## Background
A brand that sells gadgets online needs a foldable camera quadcopter with propeller guards, for beginners aged 14 and over. They fly indoors and in calm air outside. Craft of this kind come back mainly with arms broken in the parcel or in the first crashes, so this one must travel folded in a small box and let the owner change what wears. The handset is a separate product.

## Goals
- Hover for 0.18 h (about 11 minutes) on a charge, at 15 W.
- Mass ready to fly, guards on: 170 g at most.
- Folded by hand, guards off: within 170 x 160 x 65 mm. Open, guards on: within 390 x 390 mm.
- Live pictures ahead and straight down, one at a time. The forward view can be aimed by hand from level to straight down.
- Control at 80 m in the open.
- Battery and guards change without tools, propellers with a screwdriver.
- Recharge within 4 hours from a USB port, at no more than 0.5 A.

## Constraints
- 100,000 a year. Retail price about 50 USD; factory cost aim 14 USD without handset.
- A hard landing puts 20 N on one foot without damage.
- A guard pressed toward its rotor with 5 N must not reach the blades.
- The off control stops the rotors even if the electronics hang. A blocked rotor must not burn anything.
- Battery cells cannot be touched in use and must pass UN 38.3 for air freight.
- 0 to 40 °C, dust and grass, no rain.
- The maker is a toy and electronics firm with moulding, blow moulding, stamping, printing and circuit assembly. Its suppliers cast, turn, sinter, forge, plate, die-cut and wind, and stock motors, cells and fasteners.

---

## Eleven minutes from fifteen watts

Energy comes first. 15 W for 0.18 h is 2.7 Wh. One 3.7 V, 1000 mAh lithium pouch holds 3.7 Wh, so the flight uses 73% of it. Two cells in series would need balancing and a dearer charger, and I don't need the voltage.

I set a mass budget of 135 g. Adding up the pieces gives about 154 g, over my budget but inside the brief's 170 g, so I calculate with 154 g. Each rotor then lifts 0.154 x 9.81 / 4 = 0.38 N. With a 144 mm propeller the ideal power is about 1.2 W per rotor, 4.7 W in all, and 15 W allows an overall efficiency of 31%. That is believable for small motors.

The cheap alternative is a 75 mm propeller straight on the motor. Ideal power rises as the diameter falls, to 9 W, or 29 W at the same efficiency, and the whole cell is empty in under 8 minutes. So the rotors are large and slow. Brushless motors could turn them directly, but each needs a three-phase driver, and the cost aim rules that out. I take 8.5 x 20 mm coreless brushed motors, one transistor each, with a gear stage.

The motor runs free at 46,000 rpm on 3.7 V and takes 6 A blocked, which makes 0.77 mN m per ampere. A 9-tooth pinion on a 51-tooth wheel gives 5.67 to 1. At a rotor speed of 5,700 rpm the motor turns 32,300 rpm, draws 6 x (1 - 32.3/46) = 1.8 A and gives 1.4 mN m. That is 7 mN m at the rotor with 90% gear efficiency, which is what I estimate the propeller takes there. Hover needs about 4 mN m at 4,500 rpm, or 0.8 mN m at the motor. The controller's 2.2 A limit still allows 1.7 mN m. I estimate 60 g of thrust per rotor at full power, 1.6 times the weight.

## Four pods that must pass each other

With 57 mm arms the rotors stand 180 mm apart across and 176 mm fore and aft, and the blades pass over the shoulders that carry the hinges but clear the hull in plan. The hinges are only 111 mm apart along each side, so two 25 mm pods cannot fold into one line. Arms of 42 mm could, but they would put the blade tips over the hull. Instead the rear arms fold first, 133° forward against the body, and the front arms fold 105° rearward outside them. That leaves 2.4 mm between pods. With the blades turned fore and aft, the folded craft measures 151 x 145 x 58 mm.

Each arm turns on a 6 mm post moulded in the belly. A 20 N landing load acts 46 mm from the hinge and makes 0.92 N m. A post held only at its foot would see 43 MPa even if it were solid, about the yield of ABS. So a spigot of the main frame enters the post from above and a screw draws the two together. This is also why the body has three layers: with a plain top and bottom shell, opening the craft would release the arms. Here the cover comes off and the hinges stay shut.

An O-ring squeezed 20% takes up the hinge's play, and a moulded finger clicks onto ridges of the hub. Together they hold about 0.1 N m by estimate, against about 7 mN m of rotor reaction at full power.

## Motor, gears and leg in one pod

The motor stands upright inside the leg, so one shape serves as pod and undercarriage. Eight ribs in a closed sleeve of the arm grip the can with 0.09 mm interference. The rotor's 3 mm steel shaft runs in two 3 x 6 x 2 mm ball bearings, one in the arm and one in a cap. The cap presses into a straight 22.2 mm bore of the same arm, which keeps the bearings in line. Lift goes from a collar on the shaft through the wheel's hub into the upper bearing.

At 100,000 a year injection moulding is the obvious process. Shells, arms and guards are ABS, the shells and arms about 1 mm thick, with screws that form their own threads, so there are no inserts to pay for. The propellers are polypropylene, which bends in a crash. The wheel is acetal against a nylon pinion, the lenses are polycarbonate and the feet a soft elastomer. The shaft is stainless steel, headed from wire and ground where the bearings sit.

## Guards that come off

A full ring round each rotor is heavier and bulkier in the box, so the model has an open loop of 82.5 mm radius that covers 39° to each side of the arm and leaves 9 mm beyond the blade tips. Its spokes dip under the blades with about 3 mm clearance. It plugs into the pod and a catch holds it, with about 10 N by estimate.

## Power, pictures and wires

The cell lies in a closed case with its own USB charger, and the pack slides in from the tail, where it balances the long nose. A rib lets it in one way only. At 0.4 A charging takes 2.5 hours plus the taper, about three. The flight board lies over the pack. Its power button works an on/off chip with its own main switch, so it cuts the motors whatever the controller does. A blocked motor is held to 2.2 A and then stopped by the controller. A second, small controller with its own clock and program is to be the watchdog; the circuit doesn't have it yet. It is to read the four motor currents and drive signals, since a blocked motor takes over three times the current of a turning one at the same setting. If it sees that for 0.3 s, or misses the first controller's pulse for as long, it makes the on/off chip open the main switch, which stays open until the button is pressed.

The nose camera tilts on two trunnions with friction rings, and a second camera looks down through the belly. Both plug into a video board in the nose. The control aerial runs out into the tail and the video aerial lies across the nose, clear of the cell.

Four wires run through each hollow arm, round the hinge with slack, and end in plugs of two and three poles, so that motor and light cannot be swapped.

## Assembly and service

Each arm is finished first: motor, shaft, cap, leg, wires, wire cover. The belly takes cameras, connector, video board and nose panel. Then the arms drop on their posts, the frame closes the hinges, and the flight board and cover follow. Propellers, spinners, guards and pack go on last. An owner changes a propeller by pulling off its spinner and undoing one screw. A new arm means opening the body, but no soldering.

## Against the brief

- **Flight time and power:** the energy is there; 0.18 h at 15 W is to be tested.
- **Mass:** 154 g by estimate with the open loops; with closed rings it is still to be worked out.
- **Size:** met. Folded 151 x 145 x 58 mm, of 170 x 160 x 65 allowed; open 348 x 338 mm over the guards, of 390 x 390. Closed rings of the same radius and bar would make that 348 x 344 mm.
- **Pictures:** the aim is met, from 2° up to 90° down; the live pictures are to be tested.
- **80 m control:** to be tested.
- **Changes by the owner:** met for battery and guards: a finger lifts the pack's latch, and a pull of about 10 N frees an open loop. How a closed ring comes off is still to be worked out. For the propellers, the grip on a smooth spinner that holds with about 20 N is to be tested.
- **Charging:** met by calculation, about three hours at 0.4 A.
- **Landing:** to be tested. I estimate 23 MPa in the arm at 20 N, beside the opening for the wires. The hinge post is bored for its screw, and its stress with both ends held must be worked out before release. Drops in the parcel and first crashes need trials too.
- **Guard at 5 N:** missed near the loop's ends, to be tested at the crown. At the crown I expect about 9 N before the spokes meet the blades. Near the loop's ends, 5 N makes up to 0.18 N m about the hinge. On the side away from the fold that beats the 0.1 N m hold, so the arm clicks inward, its guard can meet the next rotor's blades, and the craft comes down. That spares the hinge but can drop turning blades on someone. The detent must hold more than 5 x 0.057 = 0.29 N m, the most that 5 N makes on a closed ring, so its finger has to be worked out anew. More thickness alone won't do: beside the O-ring's 0.03 N m the finger needs 3.7 times its force, so 1.5 times its thickness, and each click would strain the ABS by 2.7% instead of 1.7%. The kind of spring, the wear of the ridges and the force to fold by hand are all open.
- **Off control:** met, by the separate switch.
- **Blocked rotor:** to be tested; it depends on firmware still to be written. If that hangs, 6 A puts 22 W into a plastic pod, so the watchdog outside the controller must open the main switch whenever the controller hangs or fails to stop a blocked motor. In its 0.3 s the motor takes up 6.6 J, which warms its 5 g by about 3 K on average. The watchdog's circuit is still to be drawn and its program written too.
- **Cell:** enclosed, met, as sockets fill two notches of its case and no other opening is wider than 1.2 mm; UN 38.3 to be tested.
- **Temperature and dust:** to be tested. The pods are vented and the gears have no seals.
- **Cost:** not costed; parts and labour, with rings and watchdog, have yet to be added up against the 14 USD. Brushed motors, a single cell, moulded hinges and catches, and screws straight into plastic serve it.

The loops leave the inner side of each rotor open, which is the price of their low weight. A hand at the power button can be cut there. For beginners that is a miss, so each must become a closed ring after all, bulkier in the box and within the 16 g left below 170 g. The loop's own bar, carried right round, would add about 12 g in all, but 5 N would squeeze such a ring by some 40 mm, and the blades are 9 mm away. A stiffer section or a rest on the body, the ring's way off past the spinner, and the hover power have to be worked out.

The model below has neither the rings nor the stronger detents yet, and its circuit no watchdog. I hold its release until all three are in, the hinge post's stress is worked out and the watchdog has stopped a blocked motor on trial.

design.py (build123d, millimetres) builds the pieces and their assembly, and ends with product, the parts list, where each made piece names the folder of its shop programs. Its other words: bodies: what moves as one, the first standing still; joins: how the copies of a body hold; joints: a tree, each at 0 in the pose drawn; stops: copies that meet at the end of a range; couples: gears, screws, belts and cables; followers: pushed along until they touch; cables: drawn only; order: each copy with the way it comes from, and how far; show: about six seconds of the product at work; limbs: a latch, tab or flap that bends as part of its piece; yearly: how many are made in a year; spec: the ratings, loads, sizes and flows of such a product; drives: what moves each axis; tools: tool points with their payload; balances: it walks, flies, swims or balances. Part 1 of 3:

FILE: design.py
"""Foldable camera quadcopter with propeller guards. Nose toward -y, floor at z = 0."""

import functools
import math

from build123d import *


# ---- Layout
ROTOR_X, ROTOR_Y = 90, 88  # rotor axes from the middle
SWEEP = 35  # open arms, from the cross axis
ARM_L = 57  # hinge to rotor
FOLD, FOLD_OUTER = 133, 105  # the rear arms swing in to the body, then the front ones to their stops outside them
BLADES_AT = (64, 63, 141, 129)  # front left, rear right, front right, rear left
WALL, THIN, SKIN = 1.15, 1.0, 0.9  # frame, shoulders and arms; shells and ribs; legs and the pack's lid
PLAY = 0.1

# ---- Thread-forming screws
BIG, BIG_L, BIG_PILOT, BIG_CLEAR, BIG_SINK = 1.7, 6, 1.35, 1.9, 3.7
SMALL, SMALL_L, SMALL_PILOT, SMALL_CLEAR, SMALL_SINK = 1.4, 5, 1.1, 1.6, 3.1
PILOT_DEEP = 4.7  # for the small screws

# ---- Body
BELLY_Z, CHINE_Z, SPLIT = 14.2, 16.2, 33.2  # underside, top of its bevel, seam between belly and frame
FLOOR_Z, DECK_Z = BELLY_Z + THIN, SPLIT + WALL
HALF, NOSE_HALF, TAIL_HALF = 22.8, 16.8, 19.6  # half widths at the seam
NOSE_Y, WAIST_FRONT, WAIST_REAR, TAIL_Y = -74, -36, 30, 61
SIDE_LEAN, CHIN_LEAN, BEVEL = 3, 6, 0.9
CHIN_Y = -72.8  # the belly's front at the seam
# The top, station by station: y, height of the crown, and the crease's x and z
CANOPY = [(-77, 37.4, 16.2, 36.0), (-65, 41.0, 16.6, 39.6), (-53, 43.4, 17.4, 41.8), (-40, 44.7, 18.2, 42.7), (-25, 45.2, 18.7, 43.1), (-8, 45.3, 18.7, 43.1),
          (9, 45.3, 18.7, 43.1), (26, 45.1, 18.6, 43.0), (40, 44.4, 18.0, 42.4), (52, 42.7, 17.0, 40.8), (64, 39.5, 16.0, 37.7)]
FACET = 40  # slope of the facets outside the creases
SCOOP_X, SCOOP_Z, SCOOP_FRONT, SCOOP_REAR = 18.5, 41, -23, 26  # long recess in each facet
BUTTON_Y, BUTTON_D, BUTTON_NECK, BUTTON_ROOT, BUTTON_SLOT = -34.7, 10.2, 4.8, -24.5, 0.7
BUTTON_FACE, BUTTON_PROUD = 8.4, 0.25  # a raised disc on the button
STEM_Y, STEM_GAP = -36.2, 0.3  # the button's stem, and its free travel to the switch
POST_X, POST_Y, POST_TOP, POST_SEAT = 17.1, 44, 31, 29.8  # four cover screws
COVER_POSTS = [(sx * POST_X, sy * POST_Y) for sy in (-1, 1) for sx in (1, -1)]
BAND_Z, CHEEK_PAD_Z, CHEEK_PAD_X = 31.9, 24, 18.6  # lower edge of the nose band; pads beside the nose
PANEL_HALF, PANEL_T = 13.9, 1.1

# ---- Shoulders, in an arm's axes: origin under the rotor, x outward, y toward the side it folds to
SHOULDER_W, SHOULDER_TIP, SHOULDER_ROOT, SHOULDER_R = 16, -49, -93, 6.8
SHOULDER_LOW, CHEEK_Z, SHOULDER_TOP = 21.6, 24.4, 36.3
HEEL = 4  # the arm's square heel, behind the hinge
SLOT_L = 20.3  # open length of a rear shoulder's folding side, behind the hinge
ROOT_BEAD = 0.7  # a bead round each shoulder, where it leaves the body
PIVOT_D, HUB_D, PIVOT_FOOT_D = 6, 8.4, 7.7  # the post stands in the belly
PIVOT_TIP, PIVOT_FOOT, HINGE_SEAT = 3.6, 29.5, 28.3  # the frame's spigot, the floor of its socket in the post and the screw's seat
HINGE_CORD, RING_SEAT = 1.5, 34.2  # an O-ring, squeezed 20% onto the arm, takes up its play and drags with about 0.03 N m
# A ridge of the hub clicks into the groove of a finger, which presses with 7 N and holds about 0.07 N m
DETENT_AT, DETENT_R, DETENT_W, DETENT_ROOT, DETENT_TIP, DETENT_TOP = 190, 4.9, 6, 1.35, 1.2, 31.6
RIDGE_R, RIDGE_Z, RIDGE_LAND = 5.5, 30.2, 0.3

# ---- Arm and pod
ARM_W, ARM_LOW, ARM_SPLIT, ARM_TOP, ARM_BEVEL = 12, 24.6, 25.7, 33, 0.6
ARM_STEP, ARM_STEP_Z = 0.25, 30.3  # a line along each side, where the arm narrows
ARM_ROOF = ARM_TOP - WALL
WIRE_GATE, GATE_CORNER = 7.5, 2  # the folding side is open this far from the hinge, for the wires; its wall runs round into the roof
WEBS, WEB_RUN = [(-1.4, -0.2, -34), (0.9, 2.1, -36.5)], 8  # two webs carry the moment past that gate: their faces, their outer ends, and the length that they run out over
COVER_FROM, COVER_TO, COVER_SCREW = -48, -20, -32
KEEPER_X = -42.5  # ribs of arm and cover grip the wires here
SEAT_Z, BOSS_Z = 26, 27.1  # screw seats and boss ends under the arm
POD_R, RIM_Z = 12.5, 35.4
CAP_R, CAP_TOP, CAP_SCREW, CAP_SEAT = 11.1, 37.5, 10.9, 36.4
CAP_GRIP, CAP_ROOF, GEAR_ROOM_R = 0.06, 36.1, 9.45  # the cap is this much larger than its bore, which keeps the bearings in line; the room over the teeth
FIELD_IN, FIELD_OUT, FIELD_Z = 5.6, 9, 37.1  # sunk fields between the cap's rim, ribs and tower
LOBE_X, LOBE_R, LOBE_TOP = -12, 4.9, 38.4
TOWER_R, TOWER_TOP = 4.4, 40
LEG_SCREW = 8.5
LEG_TUBE = [(2, -10.9, 5.6), (ARM_LOW, -11.4, 6)]  # z, centre, radius
LEG_FIN = [(2.3, -1.6, 9.0), (3, 0.1, 9.1), (4.5, 1.2, 9.2), (ARM_LOW, 10.5, 9.8)]  # z, outer face, thickness
LEG_FLARE = [(20.5, -11.4, 5.5), (ARM_LOW, -13.7, 5.5)]  # the tube blends into the arm: z, centre, radius
GROOVE_HALF = 1.65  # between two ribs in the leg, for the wires
LEG_SLOTS, LEG_SLOT_W, LEG_SLOT_Z = (-13.4, -10.9, -8.4, -4.6), 1.2, (13.5, 23.3)
LENS_W, LENS_Z, LENS_T, LED_Z = 6.4, (5.5, 22.5), 1.2, 18.5
FOOT_D, FOOT_STEM = 7.8, 3

# ---- Rotor drive
MODULE, PINION_TEETH, WHEEL_TEETH, SHIFT, BACKLASH = 0.35, 9, 51, 0.4, 0.09
CENTRES = MODULE * (PINION_TEETH + WHEEL_TEETH) / 2
MOTOR_D, MOTOR_L, MOTOR_SHAFT, MOTOR_E, MOTOR_KNURL = 8.5, 20, 1, 5, 1.07
MOTOR_GRIP, SLEEVE_NOTCH = 0.09, 29.3  # interference of the sleeve's ribs across the can; top of its notch for the wires
PINION_Z, PINION_H = 32.9, 3.4
WHEEL_Z, WHEEL_H, WEB_D, END_FLOAT = 33.6, 1.8, 14.6, 0.2
WEB_HOLES_R = 5
WHEEL_GATES = [(WEB_HOLES_R * math.cos(a), WEB_HOLES_R * math.sin(a)) for a in map(math.radians, (30, 150, 270))]  # pads under the web
BEARING_BORE, BEARING_D, BEARING_H, BEARING_LOW, BEARING_HIGH = 3, 6, 2, 30.9, 37  # MR63 ball bearings
BEARING_BOSS_R, BEARING_BOSS_Z = 4.1, 29.9
SHAFT_D, SHAFT_LOW, SHAFT_TOP, COLLAR_D, HEX_AF, HEX_Z = 3, 30.6, 45.5, 4.4, 2.5, 40.3
PROP_SCREW, PROP_SCREW_L, TAP_DEEP, DRILL_DEEP = 1.6, 4, 3.6, 4.6  # ISO 7045 M1.6

# ---- Propeller, spinner and guard
HUB_R, HUB_LOW, HUB_TOP, HUB_SEAT = 6.4, 40.6, 47, 46.6
PROP_R, BLADE_EDGE = 72, 0.75  # the blades' edges are blunt, so that the mould fills
# Blade, station by station: radius, leading and trailing edge from the axis, their heights, thickness
BLADE = [(3, 3.4, 3.4, 46.0, 42.0, 1.6), (12, 6.6, 6.9, 46.6, 41.6, 1.4), (22, 9.0, 9.0, 47.0, 41.5, 1.2), (34, 8.5, 8.7, 47.1, 42.3, 1.1),
         (47, 7.4, 7.7, 47.2, 43.4, 1.0), (60, 6.2, 6.6, 47.2, 44.6, 0.9), (73, 5.0, 5.4, 47.2, 45.7, 0.8)]
CAMBER = 0.05
SPINNER_TOP, SPIGOT_R, SPIGOT_H = 58, 5.4, 2
HOOK_IN, HOOK_OUT, HOOK_W, HOOK_L, HOOK_BARB = 3.85, 5, 2.2, 4.8, 0.4  # two hooks of the spinner
HUB_GATE_R = 4  # a pad under the spinner at each blade's root
GUARD_R, GUARD_LOW, GUARD_HIGH, GUARD_FLAT, GUARD_CURVE = 82.5, 31, 52.5, 10, 2.5
SPOKE_Y, SPOKE_AT, GUARD_CORNER, BRACE_R = 4.5, 49.5, 7, 31
BAR_W, BAR_H, ROOT_H, BRACE_H = 2.6, 3, 4.8, 2.6  # solid: about 9 N at the crown bring the spokes up to the blades
PRONG_IN, PRONG_OUT, PRONG_ROOT, PRONG_TIP, PRONG_Z, PRONG_PART, PRONG_LEAD = 4.2, 6.1, 3.2, -2.2, 27.3, 28.3, 0.8  # the plug, a closed frame
CATCH_W, CATCH_Z, CATCH_T, CATCH_TIP, CATCH_BARB, LEDGE_X = 4.2, 27.65, 1.3, 1, 0.8, 3.6  # its catch lets go at about 10 N
BLOCK_W, BLOCK_KNEE, BLOCK_X, BLOCK_LOW, BLOCK_TOP, LUG_X, LUG_TOP, LUG_W = 12.6, 14.6, 18.5, 29.3, 34, 24.5, 37.4, 5

# ---- Cameras
CAM_Y, CAM_AXIS_Z, CAM_W, CAM_H, CAM_R, CAM_DEPTH = -65.8, 21.7, 16.4, 11.4, 5.2, 7
TILT_UP, TILT_DOWN = 2, 90
TRUNNION_D, TRUNNION_X, WASHER_D, WASHER_X, RING_CORD = 3, 12.3, 5.8, 9.35, 1.5
SADDLE_X = WASHER_X + 0.8 * RING_CORD  # each ring is squeezed 20%; together they hold about 0.025 N m
SENSOR_W, SENSOR_H, BARREL_D, BARREL_H, SENSOR_SEAT = 6.5, 2.6, 5.8, 2, 4.3
DOWN_Y, DOWN_SEAT = -38, 16.6

# ---- Battery pack
CELL_W, CELL_L, CELL_T, CELL_Y, TAB_END_T = 25, 52, 8, -6.2, 2.8  # 802550, with its protection board in the thin end
PACK_W, PACK_FRONT, PACK_REAR, PACK_WALL, PACK_H, LID_T = 27.8, -10, 61.4, 0.95, 10, SKIN
PACK_Z = FLOOR_Z + PLAY
PACK_RIM = PACK_Z + PACK_H
BAY_ROOF, RAIL_FROM, PACK_LEAD = PACK_RIM + LID_T + PLAY, 19, 0.6
KEY_X, KEY_W, KEY_H = 5, 1, 1.5  # a rib on the lid: the pack goes in one way only
LATCH_W, LATCH_ROOT, LATCH_TIP, LATCH_BARB, LATCH_GAP, LATCH_LIFT = 12, 45.5, 56.5, 1, 0.3, 7
JACK_W, JACK_H, JACK_PITCH, JACK_PIN = 9, 4.5, 4.5, 1.5
JACK_Z = PACK_RIM - JACK_H / 2
BULKHEAD_Y = -12.2
USB_W, USB_H, USB_DEEP, USB_OUT = 7.5, 2.6, 5, 0.75  # USB micro-B socket, which takes a plug of 6.85 x 1.8
CHARGE_W, CHARGE_L, CHARGE_Y = 24, 12, 54.3
CHARGE_PEGS, CHARGE_LAMP, CHARGE_LEADS, LEAD_PITCH = [(-10.2, 58.2), (10.2, 58.2)], (6.6, 57.6), (7.4, 50), 2
CHARGE_RUN = [(11.85, 16.6), (12.5, 16.6), (12.5, 17.25)]  # x and z of the three charging leads, in the case's corner
LATCH_STOP_Y, LATCH_STOP_D = 52.6, 1.8

# ---- Boards
BOARD_T = 0.8
FLIGHT_W, FLIGHT_L, FLIGHT_Z = 25, 84, 35.4
FLIGHT_SCREWS, FLIGHT_PEGS = [(-9.5, -4.5), (9.5, 19.5)], [(9.5, -4.5), (-9.5, 19.5)]
MOTOR_SOCKET_Y, LAMP_SOCKET_Y, LINK_Y = 32.4, 38.2, -17.5
SUPPLY_X, SUPPLY_Y, SUPPLY_PITCH, SUPPLY_HOLE = -9.6, -14.5, 3, 1.2  # mouth of the battery lead's socket
SUPPLY_W, SUPPLY_H, SUPPLY_DEEP, SUPPLY_TAILS, SUPPLY_GRIP = 7.2, 3.6, 6, 6.8, 3  # BT2.0
AERIAL_AT, AERIAL_Z, AERIAL_BACK, AERIAL_ACROSS, BARO_AT = (0, 40.6), 2.4, 15.5, 13, (6.5, 13.5)
VIDEO_W, VIDEO_L, VIDEO_Y, VIDEO_Z = 27, 36, -37, 23
VIDEO_SCREWS, VIDEO_LINK_Y = [(11.2, -52), (-11.2, -22)], -31
RIBBON_SOCKETS_Y, WIFI_LEAD_AT = (-54.5, -19.5), (-5, -32)  # mouths of the ribbons' sockets, on top of the board; the aerial's socket
RIBBON_SOCKET_W, RIBBON_SOCKET_DEEP, RIBBON_SOCKET_H, RIBBON_END, RIBBON_Z = 15.1, 5.6, 2, 12.5, 0.8  # FH12, 24 ways
CHARGE_Z = PACK_RIM - USB_H - BOARD_T
PLUG_PITCH, SOCKET_DEEP, SOCKET_H, SOCKET_IN, PLUG_OUT = 1.2, 4.5, 1.55, 0.6, 0.2  # Pico-EZmate
MOTOR_POLES, LAMP_POLES, LINK_POLES = 2, 3, 4  # so that no plug fits another's socket
SWITCH_W, SWITCH_H, SWITCH_BODY, SWITCH_TRAVEL = 6, 5, 3.5, 0.25
WIFI_Y, WIFI_L, WIFI_W, WIFI_T = -60, 35, 9, 0.2
FOAM_D, FOAM_H, FOAM_SQUEEZE, BARO_H = 8, 2.5, 0.28, 1

# ---- Wiring
MOTOR_WIRE, LAMP_WIRE, SUPPLY_WIRE, RIBBON, BEND = 0.8, 0.6, 1.4, 0.2, 3.1  # over the insulation; bends in diameters
MOTOR_RISER, LAMP_RISER = (-15.25, 0.45), (-15.05, 1.25)  # beside the motor, in the leg's groove
WIRE_Y, WIRE_Z, WIRE_DROP, PLUG_Z, LED_LEG = 3.5, 27.7, 4.2, 1.1, 4


# ---- Helpers

def tan(degrees):
    return math.tan(math.radians(degrees))


def polar(r, degrees):
    return Vector(r * math.cos(math.radians(degrees)), r * math.sin(math.radians(degrees)))


def level(z):
    return Plane.XY.offset(z)


def post(x, y, d, z0, z1, draft=0.6):
    """A round boss or core pin: d across at z0, narrowing toward z1."""
    high = abs(z1 - z0)
    plane = Plane((x, y, z0), x_dir=(1, 0, 0), z_dir=(0, 0, z1 - z0))
    return Solid.make_cone(d / 2, d / 2 - high * tan(draft), high, plane) if draft else Solid.make_cylinder(d / 2, high, plane)


def lead_in(x, y, d, z, way, deep=0.3):
    """The chamfer at the mouth of a hole of that diameter, which runs up (1) or down (-1) from z."""
    return post(x, y, d + 2 * deep - 0.04, z, z + way * deep, 45)


def pin(x, y, d, z0, z1, draft, point):
    """A post whose end at z1 is chamfered."""
    solid = post(x, y, d, z0, z1, draft)
    return solid.chamfer(point, None, [e for e in solid.edges() if abs(e.center().Z - z1) < 0.01])


def across_x(x0, x1, *points):
    """A prism from x0 to x1 of an outline in y and z."""
    return Solid.extrude(outline(*((x0, y, z) for y, z in points)), (x1 - x0, 0, 0))


def across_y(y0, y1, *points):
    """A prism from y0 to y1 of an outline in x and z."""
    return Solid.extrude(outline(*((x, y0, z) for x, z in points)), (0, y1 - y0, 0))


def drafted(sketch, z0, z1, draft=0.6):
    """The sketch at z0, drawn to z1 and narrowing on the way."""
    face = sketch.face()
    solid = Solid.extrude_taper(face if face.normal_at().Z > 0 else -face, (0, 0, abs(z1 - z0)), draft)
    return (solid if z1 > z0 else solid.mirror(Plane.XY)).translate((0, 0, z0))


def outline(*points):
    return Face(Wire.make_polygon(points))


def rib(x0, x1, y0, y1, z0, z1, draft=0.6):
    """A rib, pad or window: that rectangle at z0, narrowing toward z1."""
    return drafted(outline((x0, y0), (x1, y0), (x1, y1), (x0, y1)), z0, z1, draft)


def block(x0, x1, y0, y1, z0, z1):
    return Solid.make_box(abs(x1 - x0), abs(y1 - y0), abs(z1 - z0), Plane((min(x0, x1), min(y0, y1), min(z0, z1))))


def stack(levels):
    """A solid through (z, face) levels, straight from each to the next."""
    return Solid.make_loft([face.outer_wire().translate((0, 0, z)) for z, face in levels], ruled=True)


def both_sides(*solids, about=Plane.YZ):
    return [*solids, *(s.mirror(about) for s in solids)]


def four_corners(*solids):
    """Solids drawn for one shoulder, at all four."""
    return both_sides(*(s.moved(pod) for pod in PODS[:2] for s in solids))


def gusset(x0, x1, y0, y1, z0, z1):
    """A rib that stands z1 high at x0 and runs out at x1."""
    return stack([(z0, outline((x0, y0), (x1, y0), (x1, y1), (x0, y1))),
                  (z1, outline((x0, y0 + PLAY), (x0 + (x1 - x0) / 8, y0 + PLAY), (x0 + (x1 - x0) / 8, y1 - PLAY), (x0, y1 - PLAY)))])


# Each arm's axes: front left and rear right fold anticlockwise (hand A), the others clockwise (hand B)
CORNERS = ["front left", "rear right", "front right", "rear left"]
HANDS = (1, 1, -1, -1)
FOLDS = (FOLD_OUTER, FOLD, FOLD_OUTER, FOLD)
PODS = [Location((sx * ROTOR_X, sy * ROTOR_Y, 0), (0, 0, a)) for sx, sy, a in ((1, -1, -SWEEP), (-1, 1, 180 - SWEEP), (-1, -1, 180 + SWEEP), (1, 1, SWEEP))]
ROTORS = [Location(pod.position, (0, 0, a)) for pod, a in zip(PODS, BLADES_AT)]


# ---- Body

def body_plan(grow, nose, corner=1.5):
    """The body from above, grown sideways and at the tail, with its front at y = nose."""
    half, tail = HALF + grow, TAIL_Y + grow
    with BuildSketch() as plan:
        with BuildLine():
            Line((0, nose), (NOSE_HALF + grow, nose))
            TangentArc((half, WAIST_FRONT), (NOSE_HALF + grow, nose), tangent=(0, -1))
            Line((half, WAIST_FRONT), (half, WAIST_REAR))
            TangentArc((half, WAIST_REAR), (TAIL_HALF + grow, tail), tangent=(0, 1))
            Line((TAIL_HALF + grow, tail), (0, tail))
            mirror(about=Plane.YZ)
        make_face()
        fillet([v for v in plan.vertices() if abs(v.X) > 1 and (v.Y < nose + 1 or v.Y > tail - 1)], corner)
    return plan.face()


@functools.cache
def canopy(drop=0.0, reach=9):
    """All that lies under the top surface, or under one a wall of that thickness further in."""
    sections = []
    for y, crown, x, z in CANOPY:
        x, z = x - drop / 3, z - drop
        rim = [(x, y, z), (x + reach, y, z - reach * tan(FACET)), (x + reach, y, 10), (-x - reach, y, 10), (-x - reach, y, z - reach * tan(FACET)), (-x, y, z)]
        sections.append(Wire([Edge.make_three_point_arc(rim[-1], (0, y, crown - drop), rim[0]), *(Edge.make_line(a, b) for a, b in zip(rim, rim[1:]))]))
    return Solid.make_loft(sections)


@functools.cache
def upper_sides(grow=0.0):
    lean = 14 * tan(SIDE_LEAN)
    return stack([(SPLIT, body_plan(grow, NOSE_Y)), (SPLIT + 14, body_plan(grow - lean, NOSE_Y + lean / 2))])


def belly_level(z, inset=0.0, corner=1.5, front=0.0):
    down = SPLIT - z
    return z, body_plan(-down * tan(SIDE_LEAN) - inset, CHIN_Y + down * tan(CHIN_LEAN) + inset + front, corner)


def shoulder_plan(inset=0.0, root=SHOULDER_ROOT):
    with BuildSketch() as plan:
        with Locations((root, 0)):
            Rectangle(SHOULDER_TIP - inset - root, SHOULDER_W - 2 * inset, align=(Align.MIN, Align.CENTER))
        fillet(plan.vertices().group_by(Axis.X)[-1], SHOULDER_R - inset)
    return plan.face()


def shoulder_half(z, edge, grow=0.0):
    """A shoulder from the seam to its top or bottom at z, with that edge rounded."""
    solid = drafted(shoulder_plan(-grow), SPLIT, z, 1.5)
    return solid.fillet(edge, [e for e in solid.edges() if abs(e.center().Z - z) < 0.01 and e.center().X > SHOULDER_ROOT + 1])


def scoops():
    """The long recess in each facet of the top cover."""
    return both_sides(rib(SCOOP_X - 0.3, HALF + 3, SCOOP_FRONT - 0.3, SCOOP_REAR + 0.3, SCOOP_Z + 4, SCOOP_Z, 4))


def button_slot():
    with BuildSketch() as slot:
        for grow, mode in ((BUTTON_SLOT, Mode.ADD), (0, Mode.SUBTRACT)):
            with Locations((0, BUTTON_Y)):
                Circle(BUTTON_D / 2 + grow, mode=mode)
                Rectangle(BUTTON_NECK + 2 * grow, BUTTON_ROOT - BUTTON_Y + (not grow), align=(Align.CENTER, Align.MIN), mode=mode)
    return slot.sketch


def make_top_cover():
    with BuildPart() as cover:
        add(upper_sides())
        add(canopy(), mode=Mode.INTERSECT)
        add(canopy(THIN), mode=Mode.SUBTRACT)
        # The wall is thickened behind each recess
        with BuildSketch(Plane.XZ.offset(-SCOOP_REAR - WALL)):
            Polygon((SCOOP_X - THIN, SCOOP_Z - THIN), (SCOOP_X + 2.7, SCOOP_Z - THIN), (SCOOP_X - 0.3, SCOOP_Z + 1.4), (SCOOP_X - THIN - 0.1, SCOOP_Z + 1.4), align=None)
            mirror(about=Plane.YZ)
        extrude(amount=SCOOP_REAR - SCOOP_FRONT + 2 * WALL)
        add(scoops(), mode=Mode.SUBTRACT)
        # The button is a tongue of the cover; its stem reaches down to the switch
        add(post(0, STEM_Y, 2.2, CANOPY[3][1] - 0.5, FLIGHT_Z + BOARD_T + SWITCH_H + STEM_GAP))
        add(post(0, BUTTON_Y, BUTTON_FACE, CANOPY[3][1] + 2, CANOPY[3][1] - 0.45, -1) & canopy(-BUTTON_PROUD))
        extrude(button_slot().moved(Pos(0, 0, SCOOP_Z)), 6, mode=Mode.SUBTRACT)
        # Screw bosses
        add([post(x, y, 3.8, 44, POST_TOP) & canopy(THIN / 2) for x, y in COVER_POSTS])
        add([post(x, y, BIG_PILOT + 0.05, POST_TOP, POST_TOP + 9.5) for x, y in COVER_POSTS], mode=Mode.SUBTRACT)
        # A ring that presses the foam onto the barometer
        ring_z = FLIGHT_Z + BOARD_T + BARO_H + FOAM_H * (1 - FOAM_SQUEEZE)
        add((post(*BARO_AT, 4.4, CANOPY[6][1], ring_z) - post(*BARO_AT, 2.1, ring_z, CANOPY[6][1])) & canopy(THIN / 2))
        # Tabs that locate the cover inside the frame's wall
        add([t & canopy(THIN / 2) for t in both_sides(*(rib(HALF - 2.55, HALF - 1.5, y - 4, y + 4, 41, 37) for y in (-12, 14)))])
    return cover.part


def make_main_frame():
    with BuildPart() as frame:
        add(upper_sides())
        add([bead & upper_sides(ROOT_BEAD) for bead in four_corners(shoulder_half(SHOULDER_TOP + ROOT_BEAD, 2 + ROOT_BEAD, ROOT_BEAD))])
        add(canopy(THIN), mode=Mode.INTERSECT)
        add(four_corners(shoulder_half(SHOULDER_TOP, 2)))
        add(stack([(DECK_Z, body_plan(-1.4, NOSE_Y + 1.25, 0.5)), (DECK_Z + 10, body_plan(-1.3, NOSE_Y + 1.15, 0.5))]), mode=Mode.SUBTRACT)
        # Shoulder caps are cored from below; each has a seat for the O-ring and a pointed spigot that finds its post
        pocket, waist = drafted(shoulder_plan(1.4), SPLIT, SHOULDER_TOP - WALL, 2), rib(-HALF, HALF, NOSE_Y, TAIL_Y, SHOULDER_TOP, SPLIT - 1, 2)
        add([p - waist for p in four_corners(pocket)], mode=Mode.SUBTRACT)
        roof = SHOULDER_TOP - 0.5
        add(four_corners(pin(-ARM_L, 0, PIVOT_TIP, RING_SEAT, PIVOT_FOOT, 1.5, 0.35), post(-ARM_L, 0, PIVOT_D + 2 * HINGE_CORD - 0.4, roof, RING_SEAT),
                         rib(-ARM_L - 0.5, -ARM_L + 0.5, -SHOULDER_W / 2 + 1, SHOULDER_W / 2 - 1, roof, RING_SEAT + 0.2), rib(-ARM_L - 6, SHOULDER_TIP - 1, -0.5, 0.5, roof, RING_SEAT + 0.2),
                         rib(-ARM_L - 25.5, -ARM_L - 5.6, -0.6, 0.6, roof, SPLIT)))
        add(four_corners(post(-ARM_L, 0, BIG_PILOT + 0.03, PIVOT_FOOT, SHOULDER_TOP - WALL)), mode=Mode.SUBTRACT)
        # Windows in the deck, for bosses and lightness; the plugs are lifted through them once the frame is on
        with BuildSketch(level(SPLIT)):
            for x0, x1, y0, y1 in ((12, 19.4, -46.5, -29), (12, 20, -25.5, -8), (12, 19.4, 29, 46.5), (12, 20, 16, 25.5), (-7.5, 7.5, -69, -43), (-7.5, 7.5, -40, -14),
                                   (-7.5, 7.5, -11.5, 0), (-20, 20, -1.5, 17), (-7.5, 7.5, 21.5, 47), (-16, 16, 50, 57.5)):
                with Locations(((x0 + x1) / 2, (y0 + y1) / 2)):
                    RectangleRounded(x1 - x0, y1 - y0, 1.5)
            mirror(about=Plane.YZ)
        extrude(amount=WALL, mode=Mode.SUBTRACT)
        # Two ribs under the deck carry the force on the power button
        add(both_sides(rib(7.7, 8.9, -60, -14.5, SPLIT, SPLIT - 2.6)))
        # The band over the nose panel; lips that locate the frame in the belly
        add(rib(-NOSE_HALF + 1.5, NOSE_HALF - 1.5, NOSE_Y, CHIN_Y - PLAY, SPLIT, BAND_Z))
        add(both_sides(rib(HALF - 2.2, HALF - THIN - 0.15, -24, 24, SPLIT, SPLIT - 1.2, 8), rib(2, 8, CHIN_Y + PANEL_T + 0.3, CHIN_Y + PANEL_T + 1.3, SPLIT, SPLIT - 1.6)))
        # Posts that close the camera's saddles, and a rib that holds down the battery's connector
        add(both_sides(rib(SADDLE_X - 0.1, SADDLE_X + 1.3, CAM_Y - 1.55, CAM_Y + 1.55, SPLIT, CAM_AXIS_Z + TRUNNION_D / 2 + PLAY)))
        add(rib(-4, 4, BULKHEAD_Y - 1.2, BULKHEAD_Y, SPLIT, PACK_RIM))
        # The bay's lintel, with a lead-in and the key's notch; from it a rail roofs the pack without a step
        mouth = TAIL_Y - 0.3
        add([rib(-PACK_W / 2, PACK_W / 2, mouth - 1.2, mouth, SPLIT, BAY_ROOF), *(rib(-0.55, 0.55, RAIL_FROM, mouth - 0.6, SPLIT, z) for z in (BAY_ROOF, DECK_Z))])
        add([across_x(-HALF, HALF, (mouth - PACK_LEAD - PLAY, BAY_ROOF), (mouth, BAY_ROOF), (mouth, BAY_ROOF + PACK_LEAD + PLAY)),
             rib(KEY_X - 0.6, KEY_X + KEY_W + 0.6, mouth - 2, mouth + 1, BAY_ROOF, BAY_ROOF + KEY_H + 0.2, 8)], mode=Mode.SUBTRACT)
        # Seats of the flight board
        rests = [(x, y) for x in (-9.5, 9.5) for y in (-39.5, 39.5)]
        add([post(x, y, 3.4, DECK_Z, FLIGHT_Z) for x, y in FLIGHT_SCREWS + FLIGHT_PEGS] + [post(x, y, 1.8, DECK_Z, FLIGHT_Z) for x, y in rests])
        add([post(x, y, 1.5, FLIGHT_Z, FLIGHT_Z + 1.2, 4) for x, y in FLIGHT_PEGS] + [post(x, y, 3.2, SPLIT, FLIGHT_Z - PILOT_DEEP - THIN) for x, y in FLIGHT_SCREWS])
        add([post(x, y, SMALL_PILOT, FLIGHT_Z, FLIGHT_Z - PILOT_DEEP, 0) for x, y in FLIGHT_SCREWS], mode=Mode.SUBTRACT)
    return frame.part


def arm_slot(outer_end, inner_end):
    """The slot that an arm swings in; on the folding side it ends so far behind the hinge, outside and inside the wall."""
    stop, side = -ARM_L - HEEL - 0.05, SHOULDER_W / 2 + 1
    return drafted(outline((stop, -side), (SHOULDER_TIP + 2, -side), (SHOULDER_TIP + 2, side), (-ARM_L - outer_end, side), (-ARM_L - inner_end, 5), (stop, -3)), SPLIT + 0.01, CHEEK_Z, 0.5)


def belly_rooms():
    """The hollow of the belly and its shoulders, the slots that the arms swing in, and the mouths for nose panel and battery."""
    hollow = stack([belly_level(z, inset, 0.5, WALL - THIN) for z, inset in ((FLOOR_Z, THIN + 0.5), (CHINE_Z + 0.3, THIN), (SPLIT + 1, THIN))])
    room = drafted(shoulder_plan(WALL - 0.03, SHOULDER_ROOT - 1), SPLIT + 1, SHOULDER_LOW + WALL, 1.5)
    # The end of a front slot is the stop of the folded arm's side
    normal = polar(1, FOLD_OUTER - 90)
    front = arm_slot(*((ARM_W / 2 + 0.07 + normal.Y * y) / normal.X for y in (SHOULDER_W / 2 + 1, 5)))
    slots = both_sides(front.moved(PODS[0]), arm_slot(SLOT_L, SLOT_L).moved(PODS[1]))
    mouths = [rib(-PANEL_HALF - 0.3, PANEL_HALF + 0.3, NOSE_Y - 2, CAM_Y, SPLIT + 1, FLOOR_Z), rib(-PACK_W / 2 - 0.4, PACK_W / 2 + 0.4, TAIL_Y - 5, TAIL_Y + 3, SPLIT + 1, FLOOR_Z)]
    return [hollow, *four_corners(room), *slots, *mouths]


def belly_counterbores():
    return [post(x, y, BIG_SINK + 0.3, BELLY_Z, POST_SEAT) for x, y in COVER_POSTS] + four_corners(post(-ARM_L, 0, BIG_SINK, SHOULDER_LOW, HINGE_SEAT))


def ridge(grow=0.0):
    """A detent's ridge in plan, about the hinge, pointing along +x with flanks at 45 degrees."""
    tip, root = RIDGE_R + grow, HUB_D / 2 - 0.7
    half = RIDGE_LAND / 2 + RIDGE_R - root
    return outline((root, -half), (tip, grow - RIDGE_LAND / 2), (tip, RIDGE_LAND / 2 - grow), (root, half))


def detent_finger():
    """A tapered blade with a groove in its tip, which the ridge presses 0.03."""
    section = lambda inner, thick, half: outline((inner, -half), (inner + thick, -half), (inner + thick, half), (inner, half))
    finger = stack([(SHOULDER_LOW + WALL, section(DETENT_R - PLAY, DETENT_ROOT, DETENT_W / 2)), (DETENT_TOP, section(DETENT_R, DETENT_TIP, DETENT_W / 2 - PLAY))])
    groove = Solid.extrude(ridge(0.05).translate((-0.03, 0, RIDGE_Z - 0.3)), (0, 0, DETENT_TOP))
    return (finger - groove).moved(Location((-ARM_L, 0), DETENT_AT))


def sensor_ribs(z0, z1):
    """Two ribs that hold a camera module square by its sides; their ends at z1 lead it in."""
    inner, way = SENSOR_W / 2 + 0.05, math.copysign(1, z1 - z0)
    return both_sides(across_y(-2.4, 2.4, (inner, z0), (inner + WALL, z0), (inner + WALL, z1), (inner + 0.4, z1), (inner, z1 - way * 0.5)))


def make_belly():
    with BuildPart() as belly:
        add(stack([belly_level(BELLY_Z, BEVEL), belly_level(CHINE_Z), belly_level(SPLIT)]))
        swollen = stack([belly_level(z, -ROOT_BEAD) for z in (CHINE_Z, SPLIT)])
        add([bead & swollen for bead in four_corners(shoulder_half(SHOULDER_LOW - ROOT_BEAD, 1.5 + ROOT_BEAD, ROOT_BEAD))])
        add(four_corners(shoulder_half(SHOULDER_LOW, 1.5)))
        add(both_sides(drafted(outline((PANEL_HALF + 1.3, CHIN_Y + 0.6), (CHEEK_PAD_X, CHIN_Y + 0.6), (CHEEK_PAD_X + 1.5, -58), (CHEEK_PAD_X - 1, -58)), SPLIT, CHEEK_PAD_Z, 2)))
        add(belly_rooms(), mode=Mode.SUBTRACT)
        # In each shoulder: the stop for the arm's heel with its gusset, the detent finger, and the pivot post with a socket for the frame
        stop, floor = -ARM_L - HEEL, SHOULDER_LOW + WALL
        add(four_corners(rib(stop - 1.4, stop + 0.05, -SHOULDER_W / 2 + 0.6, -4.7, floor, SPLIT, 0.5), gusset(stop - 0.5, stop - 12, -5.85, -4.8, floor, SPLIT), detent_finger(),
                         post(-ARM_L, 0, PIVOT_FOOT_D, floor, ARM_LOW), pin(-ARM_L, 0, PIVOT_D, ARM_LOW, RING_SEAT, 0.5, 0.25)))
        add(four_corners(post(-ARM_L, 0, PIVOT_TIP + PLAY, RING_SEAT, PIVOT_FOOT, 1.5), lead_in(-ARM_L, 0, PIVOT_TIP + PLAY, RING_SEAT, -1), post(-ARM_L, 0, BIG_CLEAR, HINGE_SEAT, PIVOT_FOOT, 0)), mode=Mode.SUBTRACT)
        # Posts for the cover screws, tied to the walls
        inside = stack([belly_level(BELLY_Z, BEVEL + 0.3), belly_level(CHINE_Z, 0.3), belly_level(SPLIT, 0.3)])
        ties = both_sides(*(rib(POST_X, HALF - 2.1, y - 2.2, y + 2.2, FLOOR_Z, SHOULDER_LOW + WALL) for y in (-POST_Y, POST_Y)))
        add([solid & inside for solid in (*(post(x, y, 6, FLOOR_Z, POST_TOP) for x, y in COVER_POSTS), *ties)])
        add(belly_counterbores(), mode=Mode.SUBTRACT)
        add([post(x, y, BIG_CLEAR, POST_SEAT, POST_TOP, 0) for x, y in COVER_POSTS], mode=Mode.SUBTRACT)
        # Saddles of the nose camera, with lead-ins and gussets against the rings' push, and the opening that it tilts into
        horn = CAM_AXIS_Z + 3.8
        add(both_sides(rib(SADDLE_X - 0.07, SADDLE_X + 1.4, CAM_Y - 3.9, CAM_Y + 3.9, FLOOR_Z, horn), *(gusset(SADDLE_X + 1.1, SADDLE_X + 4.6, y - 0.5, y + 0.5, FLOOR_Z, horn - 2) for y in (CAM_Y - 2.9, CAM_Y + 2.9))))
        add(both_sides(across_y(CAM_Y - 4, CAM_Y + 4, (SADDLE_X - PLAY, horn - 1.4), (SADDLE_X + 0.6, horn), (SADDLE_X - PLAY, horn))), mode=Mode.SUBTRACT)
        with BuildSketch(Plane.YZ):
            with Locations((CAM_Y, CAM_AXIS_Z)):
                Circle(TRUNNION_D / 2 + PLAY)
                Polygon((-1.6, 0), (1.6, 0), (1.75, 4), (-1.75, 4), align=None)
        extrude(amount=TRUNNION_X, both=True, mode=Mode.SUBTRACT)
        add(block(-CAM_W / 2 - 0.3, CAM_W / 2 + 0.3, NOSE_Y, CAM_Y + CAM_H / 2 + 0.05, BELLY_Z, FLOOR_Z), mode=Mode.SUBTRACT)
        add(rib(-4, 4, CAM_Y + CAM_H / 2 + 0.05, CAM_Y + CAM_H / 2 + 1.15, FLOOR_Z, FLOOR_Z + 2))  # stop at full tilt
        # Seat of the downward camera and posts of the video board
        add([post(0, DOWN_Y, BARREL_D + 2.2 * THIN, FLOOR_Z, DOWN_SEAT), *(r.translate((0, DOWN_Y, 0)) for r in sensor_ribs(FLOOR_Z, DOWN_SEAT + 1.6))])
        add(post(0, DOWN_Y, BARREL_D + 2 * PLAY, BELLY_Z, DOWN_SEAT, 0), mode=Mode.SUBTRACT)
        add([post(x, y, 3.3, FLOOR_Z, VIDEO_Z) for x, y in VIDEO_SCREWS] + [post(-x, y, 1.8, FLOOR_Z, VIDEO_Z) for x, y in VIDEO_SCREWS])
        add([post(x, y, SMALL_PILOT + 0.05, VIDEO_Z, FLOOR_Z + 0.5) for x, y in VIDEO_SCREWS], mode=Mode.SUBTRACT)
        # Battery bay: bulkhead with the connector's notch, guide ribs and the latch window
        add(rib(-8, 8, BULKHEAD_Y - 1.2, BULKHEAD_Y, FLOOR_Z, PACK_RIM, 0.5))
        add(both_sides(gusset(BULKHEAD_Y - 0.9, BULKHEAD_Y - 5.5, 6, 7.3, FLOOR_Z, PACK_RIM - 1).rotate(Axis.Z, 90)))
        add(rib(-JACK_W / 2 - 0.1, JACK_W / 2 + 0.1, BULKHEAD_Y - 2, BULKHEAD_Y + 1, PACK_RIM, PACK_RIM - JACK_H), mode=Mode.SUBTRACT)
        add(both_sides(*(rib(PACK_W / 2 + PLAY, HALF - 1.6, y - 0.6, y + 0.6, FLOOR_Z, FLOOR_Z + 4) for y in (-7, 9, 25))))
        sill = TAIL_Y - (SPLIT - FLOOR_Z) * tan(SIDE_LEAN) - BEVEL / 2
        add(across_x(-PACK_W / 2, PACK_W / 2, (sill - 0.9, FLOOR_Z), (sill + 0.3, FLOOR_Z), (sill + 0.3, FLOOR_Z - 0.5)), mode=Mode.SUBTRACT)
        add(block(-LATCH_W / 2 - 1.5, LATCH_W / 2 + 1.5, LATCH_ROOT, LATCH_TIP + LATCH_GAP, BELLY_Z, FLOOR_Z), mode=Mode.SUBTRACT)
        # Vents under the video board and the battery
        with BuildSketch(level(BELLY_Z)):
            with Locations((0, 16.5)), GridLocations(5, 25.5, 5, 2):
                SlotOverall(23.5, 3.6, rotation=90)
            with Locations((0, -24), (0, -50.5)), GridLocations(3.6, 0, 4, 1):
                SlotOverall(11, 1.8, rotation=90)
        extrude(amount=THIN, mode=Mode.SUBTRACT)
    return belly.part


PANEL_AT = Location((0, CHIN_Y + (SPLIT - FLOOR_Z) * tan(CHIN_LEAN), FLOOR_Z + 0.15), (90 + CHIN_LEAN, 0, 0))


def make_nose_panel():
    """Face on z = 0, lower edge on y = 0."""
    high, axis = SPLIT - FLOOR_Z - 0.25, CAM_AXIS_Z - FLOOR_Z - 0.1
    with BuildPart() as panel:
        add(block(-PANEL_HALF, PANEL_HALF, 0, high, -PANEL_T, 0))
        add(both_sides(rib(PANEL_HALF - 1.5, PANEL_HALF, 0, high - 1.6, 0, 0.6, 25)))
        add(both_sides(block(PANEL_HALF - THIN, PANEL_HALF, high - 7, high - 0.5, -PANEL_T, -2.25), block(PANEL_HALF - THIN, PANEL_HALF + 1.1, high - 7, high - 0.5, -1.25, -2.25)))
        with BuildSketch():
            with Locations((0, axis - CAM_H / 2)):
                RectangleRounded(CAM_W + 0.7, 2 * CAM_H + 0.7, CAM_R + 0.3)
        extrude(amount=-PANEL_T, mode=Mode.SUBTRACT)
    return panel.part


# ---- Nose camera: lens along +z, tilting about x

CAMERA_AT = Location((0, CAM_Y, CAM_AXIS_Z), (90, 0, 0))


def camera_section(inset=0.0):
    with BuildSketch() as section:
        RectangleRounded(CAM_W - 2 * inset, CAM_H - 2 * inset, CAM_R - inset)
    return section.face()


def make_camera_housing():
    with BuildPart() as housing:
        add(drafted(camera_section(), 0, CAM_DEPTH, 0.8))
        fillet(housing.edges().group_by(Axis.Z)[-1], 0.9)
        # Trunnions, each with a flat collar for its friction ring
        for d, x in ((TRUNNION_D, TRUNNION_X), (WASHER_D, WASHER_X)):
            with BuildSketch(Plane.YZ):
                Circle(d / 2)
            extrude(amount=x, both=True)
        add(block(-CAM_W / 2 - PLAY, CAM_W / 2 + PLAY, -WASHER_D, WASHER_D, -WASHER_D, 0), mode=Mode.SUBTRACT)
        add(drafted(camera_section(WALL), 0, CAM_DEPTH - 1.6, 0.8), mode=Mode.SUBTRACT)
        # The module's seat and ribs
        add([block(-SENSOR_W / 2 - 0.3, SENSOR_W / 2 + 0.3, -CAM_H / 2 + 0.6, CAM_H / 2 - 0.6, SENSOR_SEAT, CAM_DEPTH - 1.6), *sensor_ribs(CAM_DEPTH - 1.6, SENSOR_SEAT - 1.6)])
        # Dished bezel round the lens
        add([post(0, 0, BARREL_D + 2 * PLAY, SENSOR_SEAT, CAM_DEPTH, 0), post(0, 0, 9.2, CAM_DEPTH, CAM_DEPTH - 0.3, 30), post(0, 0, 7.6, CAM_DEPTH - 0.3, CAM_DEPTH - 0.7, 55)], mode=Mode.SUBTRACT)
    return housing.part


def make_camera_back():
    with BuildPart() as back:
        for inset, mode in ((0, Mode.ADD), (WALL, Mode.SUBTRACT)):
            with BuildSketch():
                add(camera_section(inset))
                split(bisect_by=Plane.XZ)
            revolve(axis=Axis.X, revolution_arc=180, mode=mode)
        # Four pegs, clear of the ribbon, rise into the housing and locate it; the ribbon's slot
        peg = Vector(CAM_W / 2 - CAM_R, CAM_H / 2 - CAM_R) + polar(CAM_R - WALL - 0.7, 50)
        add(both_sides(*both_sides(post(peg.X, peg.Y, 1.3, -3.1, 1.2, 0)), about=Plane.XZ))
        add(block(-6.5, 6.5, -0.55, 0.55, -CAM_H, -2), mode=Mode.SUBTRACT)
    return back.part


def make_camera_module():
    """Seat of the sensor's holder on z = 0, lens toward +z."""
    with BuildPart() as module:
        add(block(-SENSOR_W / 2, SENSOR_W / 2, -SENSOR_W / 2, SENSOR_W / 2, -SENSOR_H, 0))
        add(post(0, 0, BARREL_D, 0, BARREL_H, 0))
        add(post(0, 0, 4.4, BARREL_H, BARREL_H - 0.7, 55), mode=Mode.SUBTRACT)
        with Locations((0, 0, BARREL_H - 1.9)):
            Sphere(1.6)
    return module.part


def make_friction_ring():  # O-ring 3 x 1.5
    with BuildPart() as ring:
        Torus((TRUNNION_D + RING_CORD) / 2, RING_CORD / 2)
    return ring.part


def make_hinge_ring():  # O-ring 6 x 1.5
    with BuildPart() as ring:
        Torus((PIVOT_D + HINGE_CORD) / 2, HINGE_CORD / 2)
    return ring.part


# ---- Arm and pod

def arm_plan(width, radius, blend, start):
    """A strip from x = start into the round pod."""
    with BuildSketch() as plan:
        with Locations((start, 0)):
            Rectangle(-start, width, align=(Align.MIN, Align.CENTER))
        Circle(radius)
        fillet([v for v in plan.vertices() if -radius < v.X < 0], blend)
    return plan.face()


def guard_window():
    return rib(PRONG_TIP - 1, POD_R + 2, -PRONG_OUT - 0.12, PRONG_OUT + 0.12, ARM_SPLIT, ARM_ROOF, 0.5)


def arm_rooms():
    """The channel and the pod's lower chamber, the wire gate at the hinge and the guard's window."""
    channel = drafted(arm_plan(ARM_W - 2 * WALL, POD_R - WALL - 0.05, 4.2, -ARM_L - 8), ARM_SPLIT, ARM_ROOF, 0.8)
    gate = rib(-ARM_L - 8, -ARM_L + WIRE_GATE, -3, ARM_W / 2 + 2, ARM_SPLIT, ARM_ROOF)
    return [channel, gate.fillet(GATE_CORNER, [gate.edges().group_by(Axis.Z)[-1].sort_by(Axis.X)[-1]]), guard_window()]


def hinge_bore():
    return post(-ARM_L, 0, PIVOT_D + 2 * PLAY, ARM_LOW, ARM_TOP, 0.5)


def arm_top_bores():
    """Holes that are cored from above: the bearing's seat and the cap screws' pilots."""
    return [post(0, 0, BEARING_D - 0.04, ARM_TOP, BEARING_LOW, 0), *(post(0, y, SMALL_PILOT + 0.05, RIM_Z, RIM_Z - PILOT_DEEP) for y in (-CAP_SCREW, CAP_SCREW))]

@functools.cache
def make_arm_a():
    with BuildPart() as arm:
        add(drafted(arm_plan(ARM_W - 2 * ARM_STEP, POD_R - 0.3 - ARM_STEP, 3.5 + ARM_STEP, -ARM_L - 8), ARM_SPLIT, ARM_TOP, 0.8))
        chamfer(arm.edges().group_by(Axis.Z)[-1], ARM_BEVEL)
        add(drafted(arm_plan(ARM_W, POD_R - 0.3, 3.5, -ARM_L - 8), ARM_SPLIT, ARM_STEP_Z, 0.8))
        add(post(0, 0, 2 * POD_R, ARM_SPLIT, RIM_Z, 0.8))
        fillet(arm.edges().group_by(Axis.Z)[-1], 0.4)
        # The root is round, but for the heel that stops the open arm
        with BuildSketch(level(ARM_SPLIT)):
            with Locations((-ARM_L, 0)):
                Rectangle(10, 2 * ARM_W, align=(Align.MAX, Align.CENTER))
                Circle(ARM_W / 2 + 0.05, mode=Mode.SUBTRACT)
                Rectangle(HEEL, ARM_W, align=(Align.MAX, Align.MAX), mode=Mode.SUBTRACT)
        extrude(amount=10, mode=Mode.SUBTRACT)
        add(arm_rooms(), mode=Mode.SUBTRACT)
        add(rib(-ARM_L - HEEL, COVER_FROM - 0.2, -ARM_W / 2, -ARM_W / 2 + WALL, ARM_SPLIT, ARM_LOW))
        # Hub, tied to roof and wall, with a ridge for the open and for each folded position
        add([post(-ARM_L, 0, HUB_D, ARM_ROOF, ARM_LOW), rib(-ARM_L - 0.6, -ARM_L + 0.6, -ARM_W / 2 + 0.5, -3.5, ARM_ROOF, ARM_SPLIT)])
        add([Solid.extrude(ridge().translate((0, 0, RIDGE_Z)), (0, 0, ARM_ROOF - RIDGE_Z)).moved(Location((-ARM_L, 0), DETENT_AT - fold)) for fold in (0, FOLD_OUTER, FOLD)])
        # The webs have the arm's whole depth at the gate
        for y0, y1, end in WEBS:
            web = rib(-ARM_L + 2.6, end, y0, y1, ARM_ROOF, ARM_LOW)
            add(web - across_y(-ARM_W, ARM_W, (COVER_FROM - 1.4, ARM_LOW), (COVER_FROM - 0.2, ARM_SPLIT + PLAY), (end - WEB_RUN, ARM_SPLIT + PLAY), (end, ARM_ROOF - 0.5), (end, ARM_LOW)))
        # Two ribs lie over the wires; the first also ties the wall's end, which meets the folded arm's stop
        add([rib(x - 0.6, x + 0.6, WEBS[1][0] + 0.5, ARM_W / 2 - 0.6, ARM_ROOF, WIRE_Z + 1.15) for x in (WIRE_GATE - ARM_L + 0.8, KEEPER_X)])
        # Gear chamber, a straight bore that centres the cap, open toward the arm for its lobe
        add([post(0, 0, 2 * CAP_R, RIM_Z, ARM_TOP, 0), lead_in(0, 0, 2 * CAP_R, RIM_Z, -1), block(-POD_R - 1, 0, -LOBE_R - PLAY, LOBE_R + PLAY, ARM_TOP, RIM_Z)], mode=Mode.SUBTRACT)
        # The motor's sleeve, a closed ring with a notch for the wires; eight straight ribs with pointed ends grip the can
        add([post(-CENTRES, 0, MOTOR_D + 2.4, ARM_ROOF, ARM_SPLIT), rib(-14.6, -11, -5.4, 5.4, ARM_ROOF, ARM_SPLIT)])
        add(post(-CENTRES, 0, MOTOR_D + 0.3, ARM_SPLIT, ARM_ROOF, 0.55), mode=Mode.SUBTRACT)
        crests = [Vector(-CENTRES, 0) + polar((MOTOR_D - MOTOR_GRIP + THIN) / 2, a) for a in range(0, 360, 45)]
        add([pin(p.X, p.Y, THIN, ARM_ROOF, ARM_SPLIT + 0.2, 0, 0.3) for p in crests])
        add(rib(-17, -12, -2.4, 2.4, ARM_SPLIT, SLEEVE_NOTCH), mode=Mode.SUBTRACT)
        # Side walls of the guard's socket, the ledge that its catch hooks behind, and a rib that refuses it upside down
        add([wall - guard_window() for wall in both_sides(rib(0, 9.7, PRONG_OUT, PRONG_OUT + 1.25, ARM_ROOF, PRONG_Z), about=Plane.XZ)])
        add([rib(LEDGE_X - 0.03, LEDGE_X + 1.3, -CATCH_W / 2, CATCH_W / 2, ARM_ROOF, CATCH_Z + CATCH_T + PLAY), rib(LEDGE_X + 0.5, POD_R - 0.3, -0.5, 0.5, ARM_ROOF, BEARING_BOSS_Z + 0.2)])
        # Bearing boss and screw bosses
        add(post(0, 0, 2 * BEARING_BOSS_R, ARM_ROOF, BEARING_BOSS_Z, 0))
        add(both_sides(post(0, CAP_SCREW, 2.8, ARM_TOP, RIM_Z), post(0, LEG_SCREW, 3, ARM_ROOF, BOSS_Z), rib(-1.3, 1.3, LEG_SCREW, POD_R - 0.6, ARM_ROOF, RIM_Z - PILOT_DEEP - THIN), about=Plane.XZ))
        add(both_sides(rib(-0.55, 0.55, LEG_SCREW, POD_R - 0.6, ARM_ROOF, BOSS_Z + 0.3), about=Plane.XZ))
        add(post(COVER_SCREW, 0, 3, ARM_ROOF, BOSS_Z))
        add([post(x, y, SMALL_PILOT + 0.05, BOSS_Z, BOSS_Z + PILOT_DEEP) for x, y in ((COVER_SCREW, 0), (0, LEG_SCREW), (0, -LEG_SCREW))], mode=Mode.SUBTRACT)
        add([*arm_top_bores(), hinge_bore(), post(0, 0, 5, BEARING_BOSS_Z, ARM_TOP, 0), post(-CENTRES, 0, 5.4, ARM_ROOF, ARM_TOP, 0)], mode=Mode.SUBTRACT)
        add([lead_in(0, 0, BEARING_D, ARM_TOP, -1), lead_in(-ARM_L, 0, PIVOT_D + 2 * PLAY, ARM_LOW, 1)], mode=Mode.SUBTRACT)
    return arm.part


def make_arm_b():
    with BuildPart() as arm:
        add(make_arm_a())
        mirror(about=Plane.XZ, mode=Mode.REPLACE)
    return arm.part


def sunk_screws(places):
    """Bosses for small screws that go up into the arm, and their holes."""
    bosses = [post(x, y, SMALL_SINK + 1.8, ARM_SPLIT, BOSS_Z) for x, y in places]
    return bosses, [hole for x, y in places for hole in (post(x, y, SMALL_SINK, ARM_LOW, SEAT_Z), post(x, y, SMALL_CLEAR, SEAT_Z, BOSS_Z, 0))]


def make_wire_cover():
    bosses, holes = sunk_screws([(COVER_SCREW, 0)])
    inner = ARM_W / 2 - WALL - PLAY
    with BuildPart() as cover:
        add(block(COVER_FROM, COVER_TO - PLAY, -ARM_W / 2, ARM_W / 2, ARM_LOW, ARM_SPLIT))
        chamfer(cover.edges().filter_by(Axis.X).group_by(Axis.Z)[0], 0.35)
        add(both_sides(*(rib(x, x + 5, inner - THIN, inner, ARM_SPLIT, ARM_SPLIT + 0.8) for x in (COVER_FROM + 2, COVER_TO - 7)), about=Plane.XZ))
        add(both_sides(rib(KEEPER_X - 0.6, KEEPER_X + 0.6, WEBS[1][1] + 0.2, inner - PLAY, ARM_SPLIT, WIRE_Z - MOTOR_WIRE / 2), about=Plane.XZ))
        add(bosses)
        add(holes, mode=Mode.SUBTRACT)
    return cover.part


def fin_face(z):
    """x of the leg's slanted outer face at that height."""
    (z0, x0, _), (z1, x1, _) = LEG_FIN[2:]
    return x0 + (x1 - x0) * (z - z0) / (z1 - z0)


def fin_section(face, thick, corner):
    with BuildSketch() as section:
        with Locations((-10, 0)):
            Rectangle(face + 10, thick, align=(Align.MIN, Align.CENTER))
        fillet(section.vertices().group_by(Axis.X)[-1], corner)
    return section.face()


def disc(x, r):
    return Face(Wire.make_circle(r, Plane((x, 0, 0), x_dir=(1, 0, 0))))


def leg_rooms():
    (z0, x0, r0), (z1, x1, r1) = LEG_TUBE
    top, low = ARM_SPLIT, LEG_FIN[0][0] + WALL
    tube = stack([(z0 + WALL, disc(x0, r0 - SKIN)), (top, disc(x1, r1 - SKIN))])
    flare = stack([(z + WALL, disc(x, r - THIN)) for z, x, r in LEG_FLARE])
    fin = stack([(z, fin_section(fin_face(z) - 2.3, thick - 2 * SKIN, 0.4)) for z, thick in ((low, LEG_FIN[1][2]), (top, LEG_FIN[3][2]))])
    return [tube, flare, fin]


def leg_slots():
    """The vents of the +y side, cored sideways."""
    side = Plane((0, 0, 0), x_dir=(1, 0, 0), z_dir=(0, -1, 0)).location
    return [rib(x - LEG_SLOT_W / 2 - 0.05, x + LEG_SLOT_W / 2 + 0.05, *LEG_SLOT_Z, -7, -2, 1).moved(side) for x in LEG_SLOTS]


def slanted(front, back, half, z0, z1):
    """A slab along the leg's outer face, between two offsets from it."""
    rim = [(fin_face(z0) + back, -half, z0), (fin_face(z0) + front, -half, z0), (fin_face(z1) + front, -half, z1), (fin_face(z1) + back, -half, z1)]
    return Solid.extrude(outline(*rim), (0, 2 * half, 0))


def leg_window():
    """The lens's rebate and the opening behind it, cored along x."""
    return [slanted(3, -LENS_T, LENS_W / 2, *LENS_Z), slanted(0, -3, LENS_W / 2 - 0.45, LENS_Z[0] + 0.8, LENS_Z[1] - 0.8)]


def make_leg():
    bosses, holes = sunk_screws([(0, LEG_SCREW), (0, -LEG_SCREW)])
    with BuildPart() as leg:
        extrude(arm_plan(ARM_W, POD_R, 3.2, COVER_TO).translate((0, 0, ARM_LOW)), ARM_SPLIT - ARM_LOW, dir=(0, 0, 1))
        chamfer([e for e in leg.edges().group_by(Axis.Z)[0] if e.center().X > COVER_TO + 0.1], 0.4)
        add([stack([(z, disc(x, r)) for z, x, r in rows]) for rows in (LEG_TUBE, LEG_FLARE)])
        add(stack([(z, fin_section(face, thick, 1.2)) for z, face, thick in LEG_FIN]))
        add(leg_rooms(), mode=Mode.SUBTRACT)
        add(both_sides(rib(-CENTRES - 0.7, -CENTRES + 0.7, 3.1, 5, LEG_TUBE[0][0] + WALL, ARM_ROOF - MOTOR_L - 0.05), about=Plane.XZ))  # the motor stands on two ribs
        # Two more steady its tail and keep it off the wires, which lie between them
        can = -CENTRES - math.sqrt((MOTOR_D / 2) ** 2 - GROOVE_HALF ** 2)
        sides = [(z, outline((x - r + 0.9, GROOVE_HALF + lean), (can - lean, GROOVE_HALF + lean), (can - lean, GROOVE_HALF + 1.2 - lean), (x - r + 1.2, GROOVE_HALF + 1.2 - lean)))
                 for z, x, r, lean in ((LEG_TUBE[0][0] + WALL, *LEG_TUBE[0][1:], -0.05), (LEG_FLARE[0][0], *LEG_TUBE[1][1:], 0.12))]
        add(both_sides(stack(sides), about=Plane.XZ))
        # Rails that the guard's plug slides on, and the sill that closes its window, lower where the catch ducks
        add(both_sides(rib(PRONG_TIP + 0.6, 10.8, PRONG_IN + 0.2, PRONG_OUT - 0.7, ARM_SPLIT, PRONG_Z - PLAY), about=Plane.XZ))
        add((post(0, 0, 2 * POD_R - 0.1, ARM_SPLIT, PRONG_Z - PLAY, 0.8) - post(0, 0, 2 * (POD_R - WALL) + 0.1, PRONG_Z - PLAY, ARM_SPLIT)) & rib(8, POD_R + 1, -PRONG_OUT, PRONG_OUT, ARM_SPLIT, PRONG_Z))
        add(rib(8, POD_R + 1, -CATCH_W / 2 - 0.4, CATCH_W / 2 + 0.4, PRONG_Z, PRONG_Z - CATCH_BARB - PLAY, 5), mode=Mode.SUBTRACT)
        add(bosses)
        add(holes + both_sides(*leg_slots(), about=Plane.XZ) + leg_window(), mode=Mode.SUBTRACT)
        add(post(LEG_TUBE[0][1], 0, FOOT_STEM, 0, 4, 0), mode=Mode.SUBTRACT)
    return leg.part


LED_X = 0.6  # back of the lamp's flange


def make_lens():
    with BuildPart() as lens:
        add(slanted(0, -LENS_T, LENS_W / 2 + 0.02, LENS_Z[0] + 0.05, LENS_Z[1] - 0.05))
        # Socket for a 3 mm LED
        along = Location((0, 0, LED_Z), (0, 90, 0))
        add(post(0, 0, 5.3, fin_face(LED_Z) + 1, LED_X + 1).moved(along) & slanted(-LENS_T / 2, -9, 3, 10, 24))
        add(post(0, 0, 3.06, LED_X + 1, LED_X + 3.7, 0).moved(along), mode=Mode.SUBTRACT)
        with Locations((LED_X + 3.7, 0, LED_Z)):
            Sphere(1.53, rotation=(0, 90, 0), mode=Mode.SUBTRACT)
    return lens.part


def make_led():  # LED 3
    with BuildPart() as led:
        add([post(0, 0, 3.8, 0, 1, 0), post(0, 0, 3, 1, 3.66, 0)])
        with Locations((0, 0, 3.66)):
            Sphere(1.5)
        add(both_sides(block(1, 1.5, -0.25, 0.25, -LED_LEG, 0)))
    return led.part


def make_foot_pad():
    with BuildPart() as pad:
        add(post(0, 0, FOOT_D, LEG_TUBE[0][0], 0, 4))
        fillet(pad.edges().group_by(Axis.Z)[0], 0.6)
        # The stem's head is pulled through the leg's floor
        floor = LEG_TUBE[0][0] + WALL
        add([post(0, 0, FOOT_STEM, LEG_TUBE[0][0], floor, 0), post(0, 0, FOOT_STEM + 0.7, floor, floor + 1.3, 25)])
    return pad.part


def lobe_plan(inset=0.0):
    with BuildSketch() as plan:
        SlotCenterPoint((LOBE_X + 1.5, 0), (LOBE_X, 0), 2 * (LOBE_R - inset))
    return plan.face()
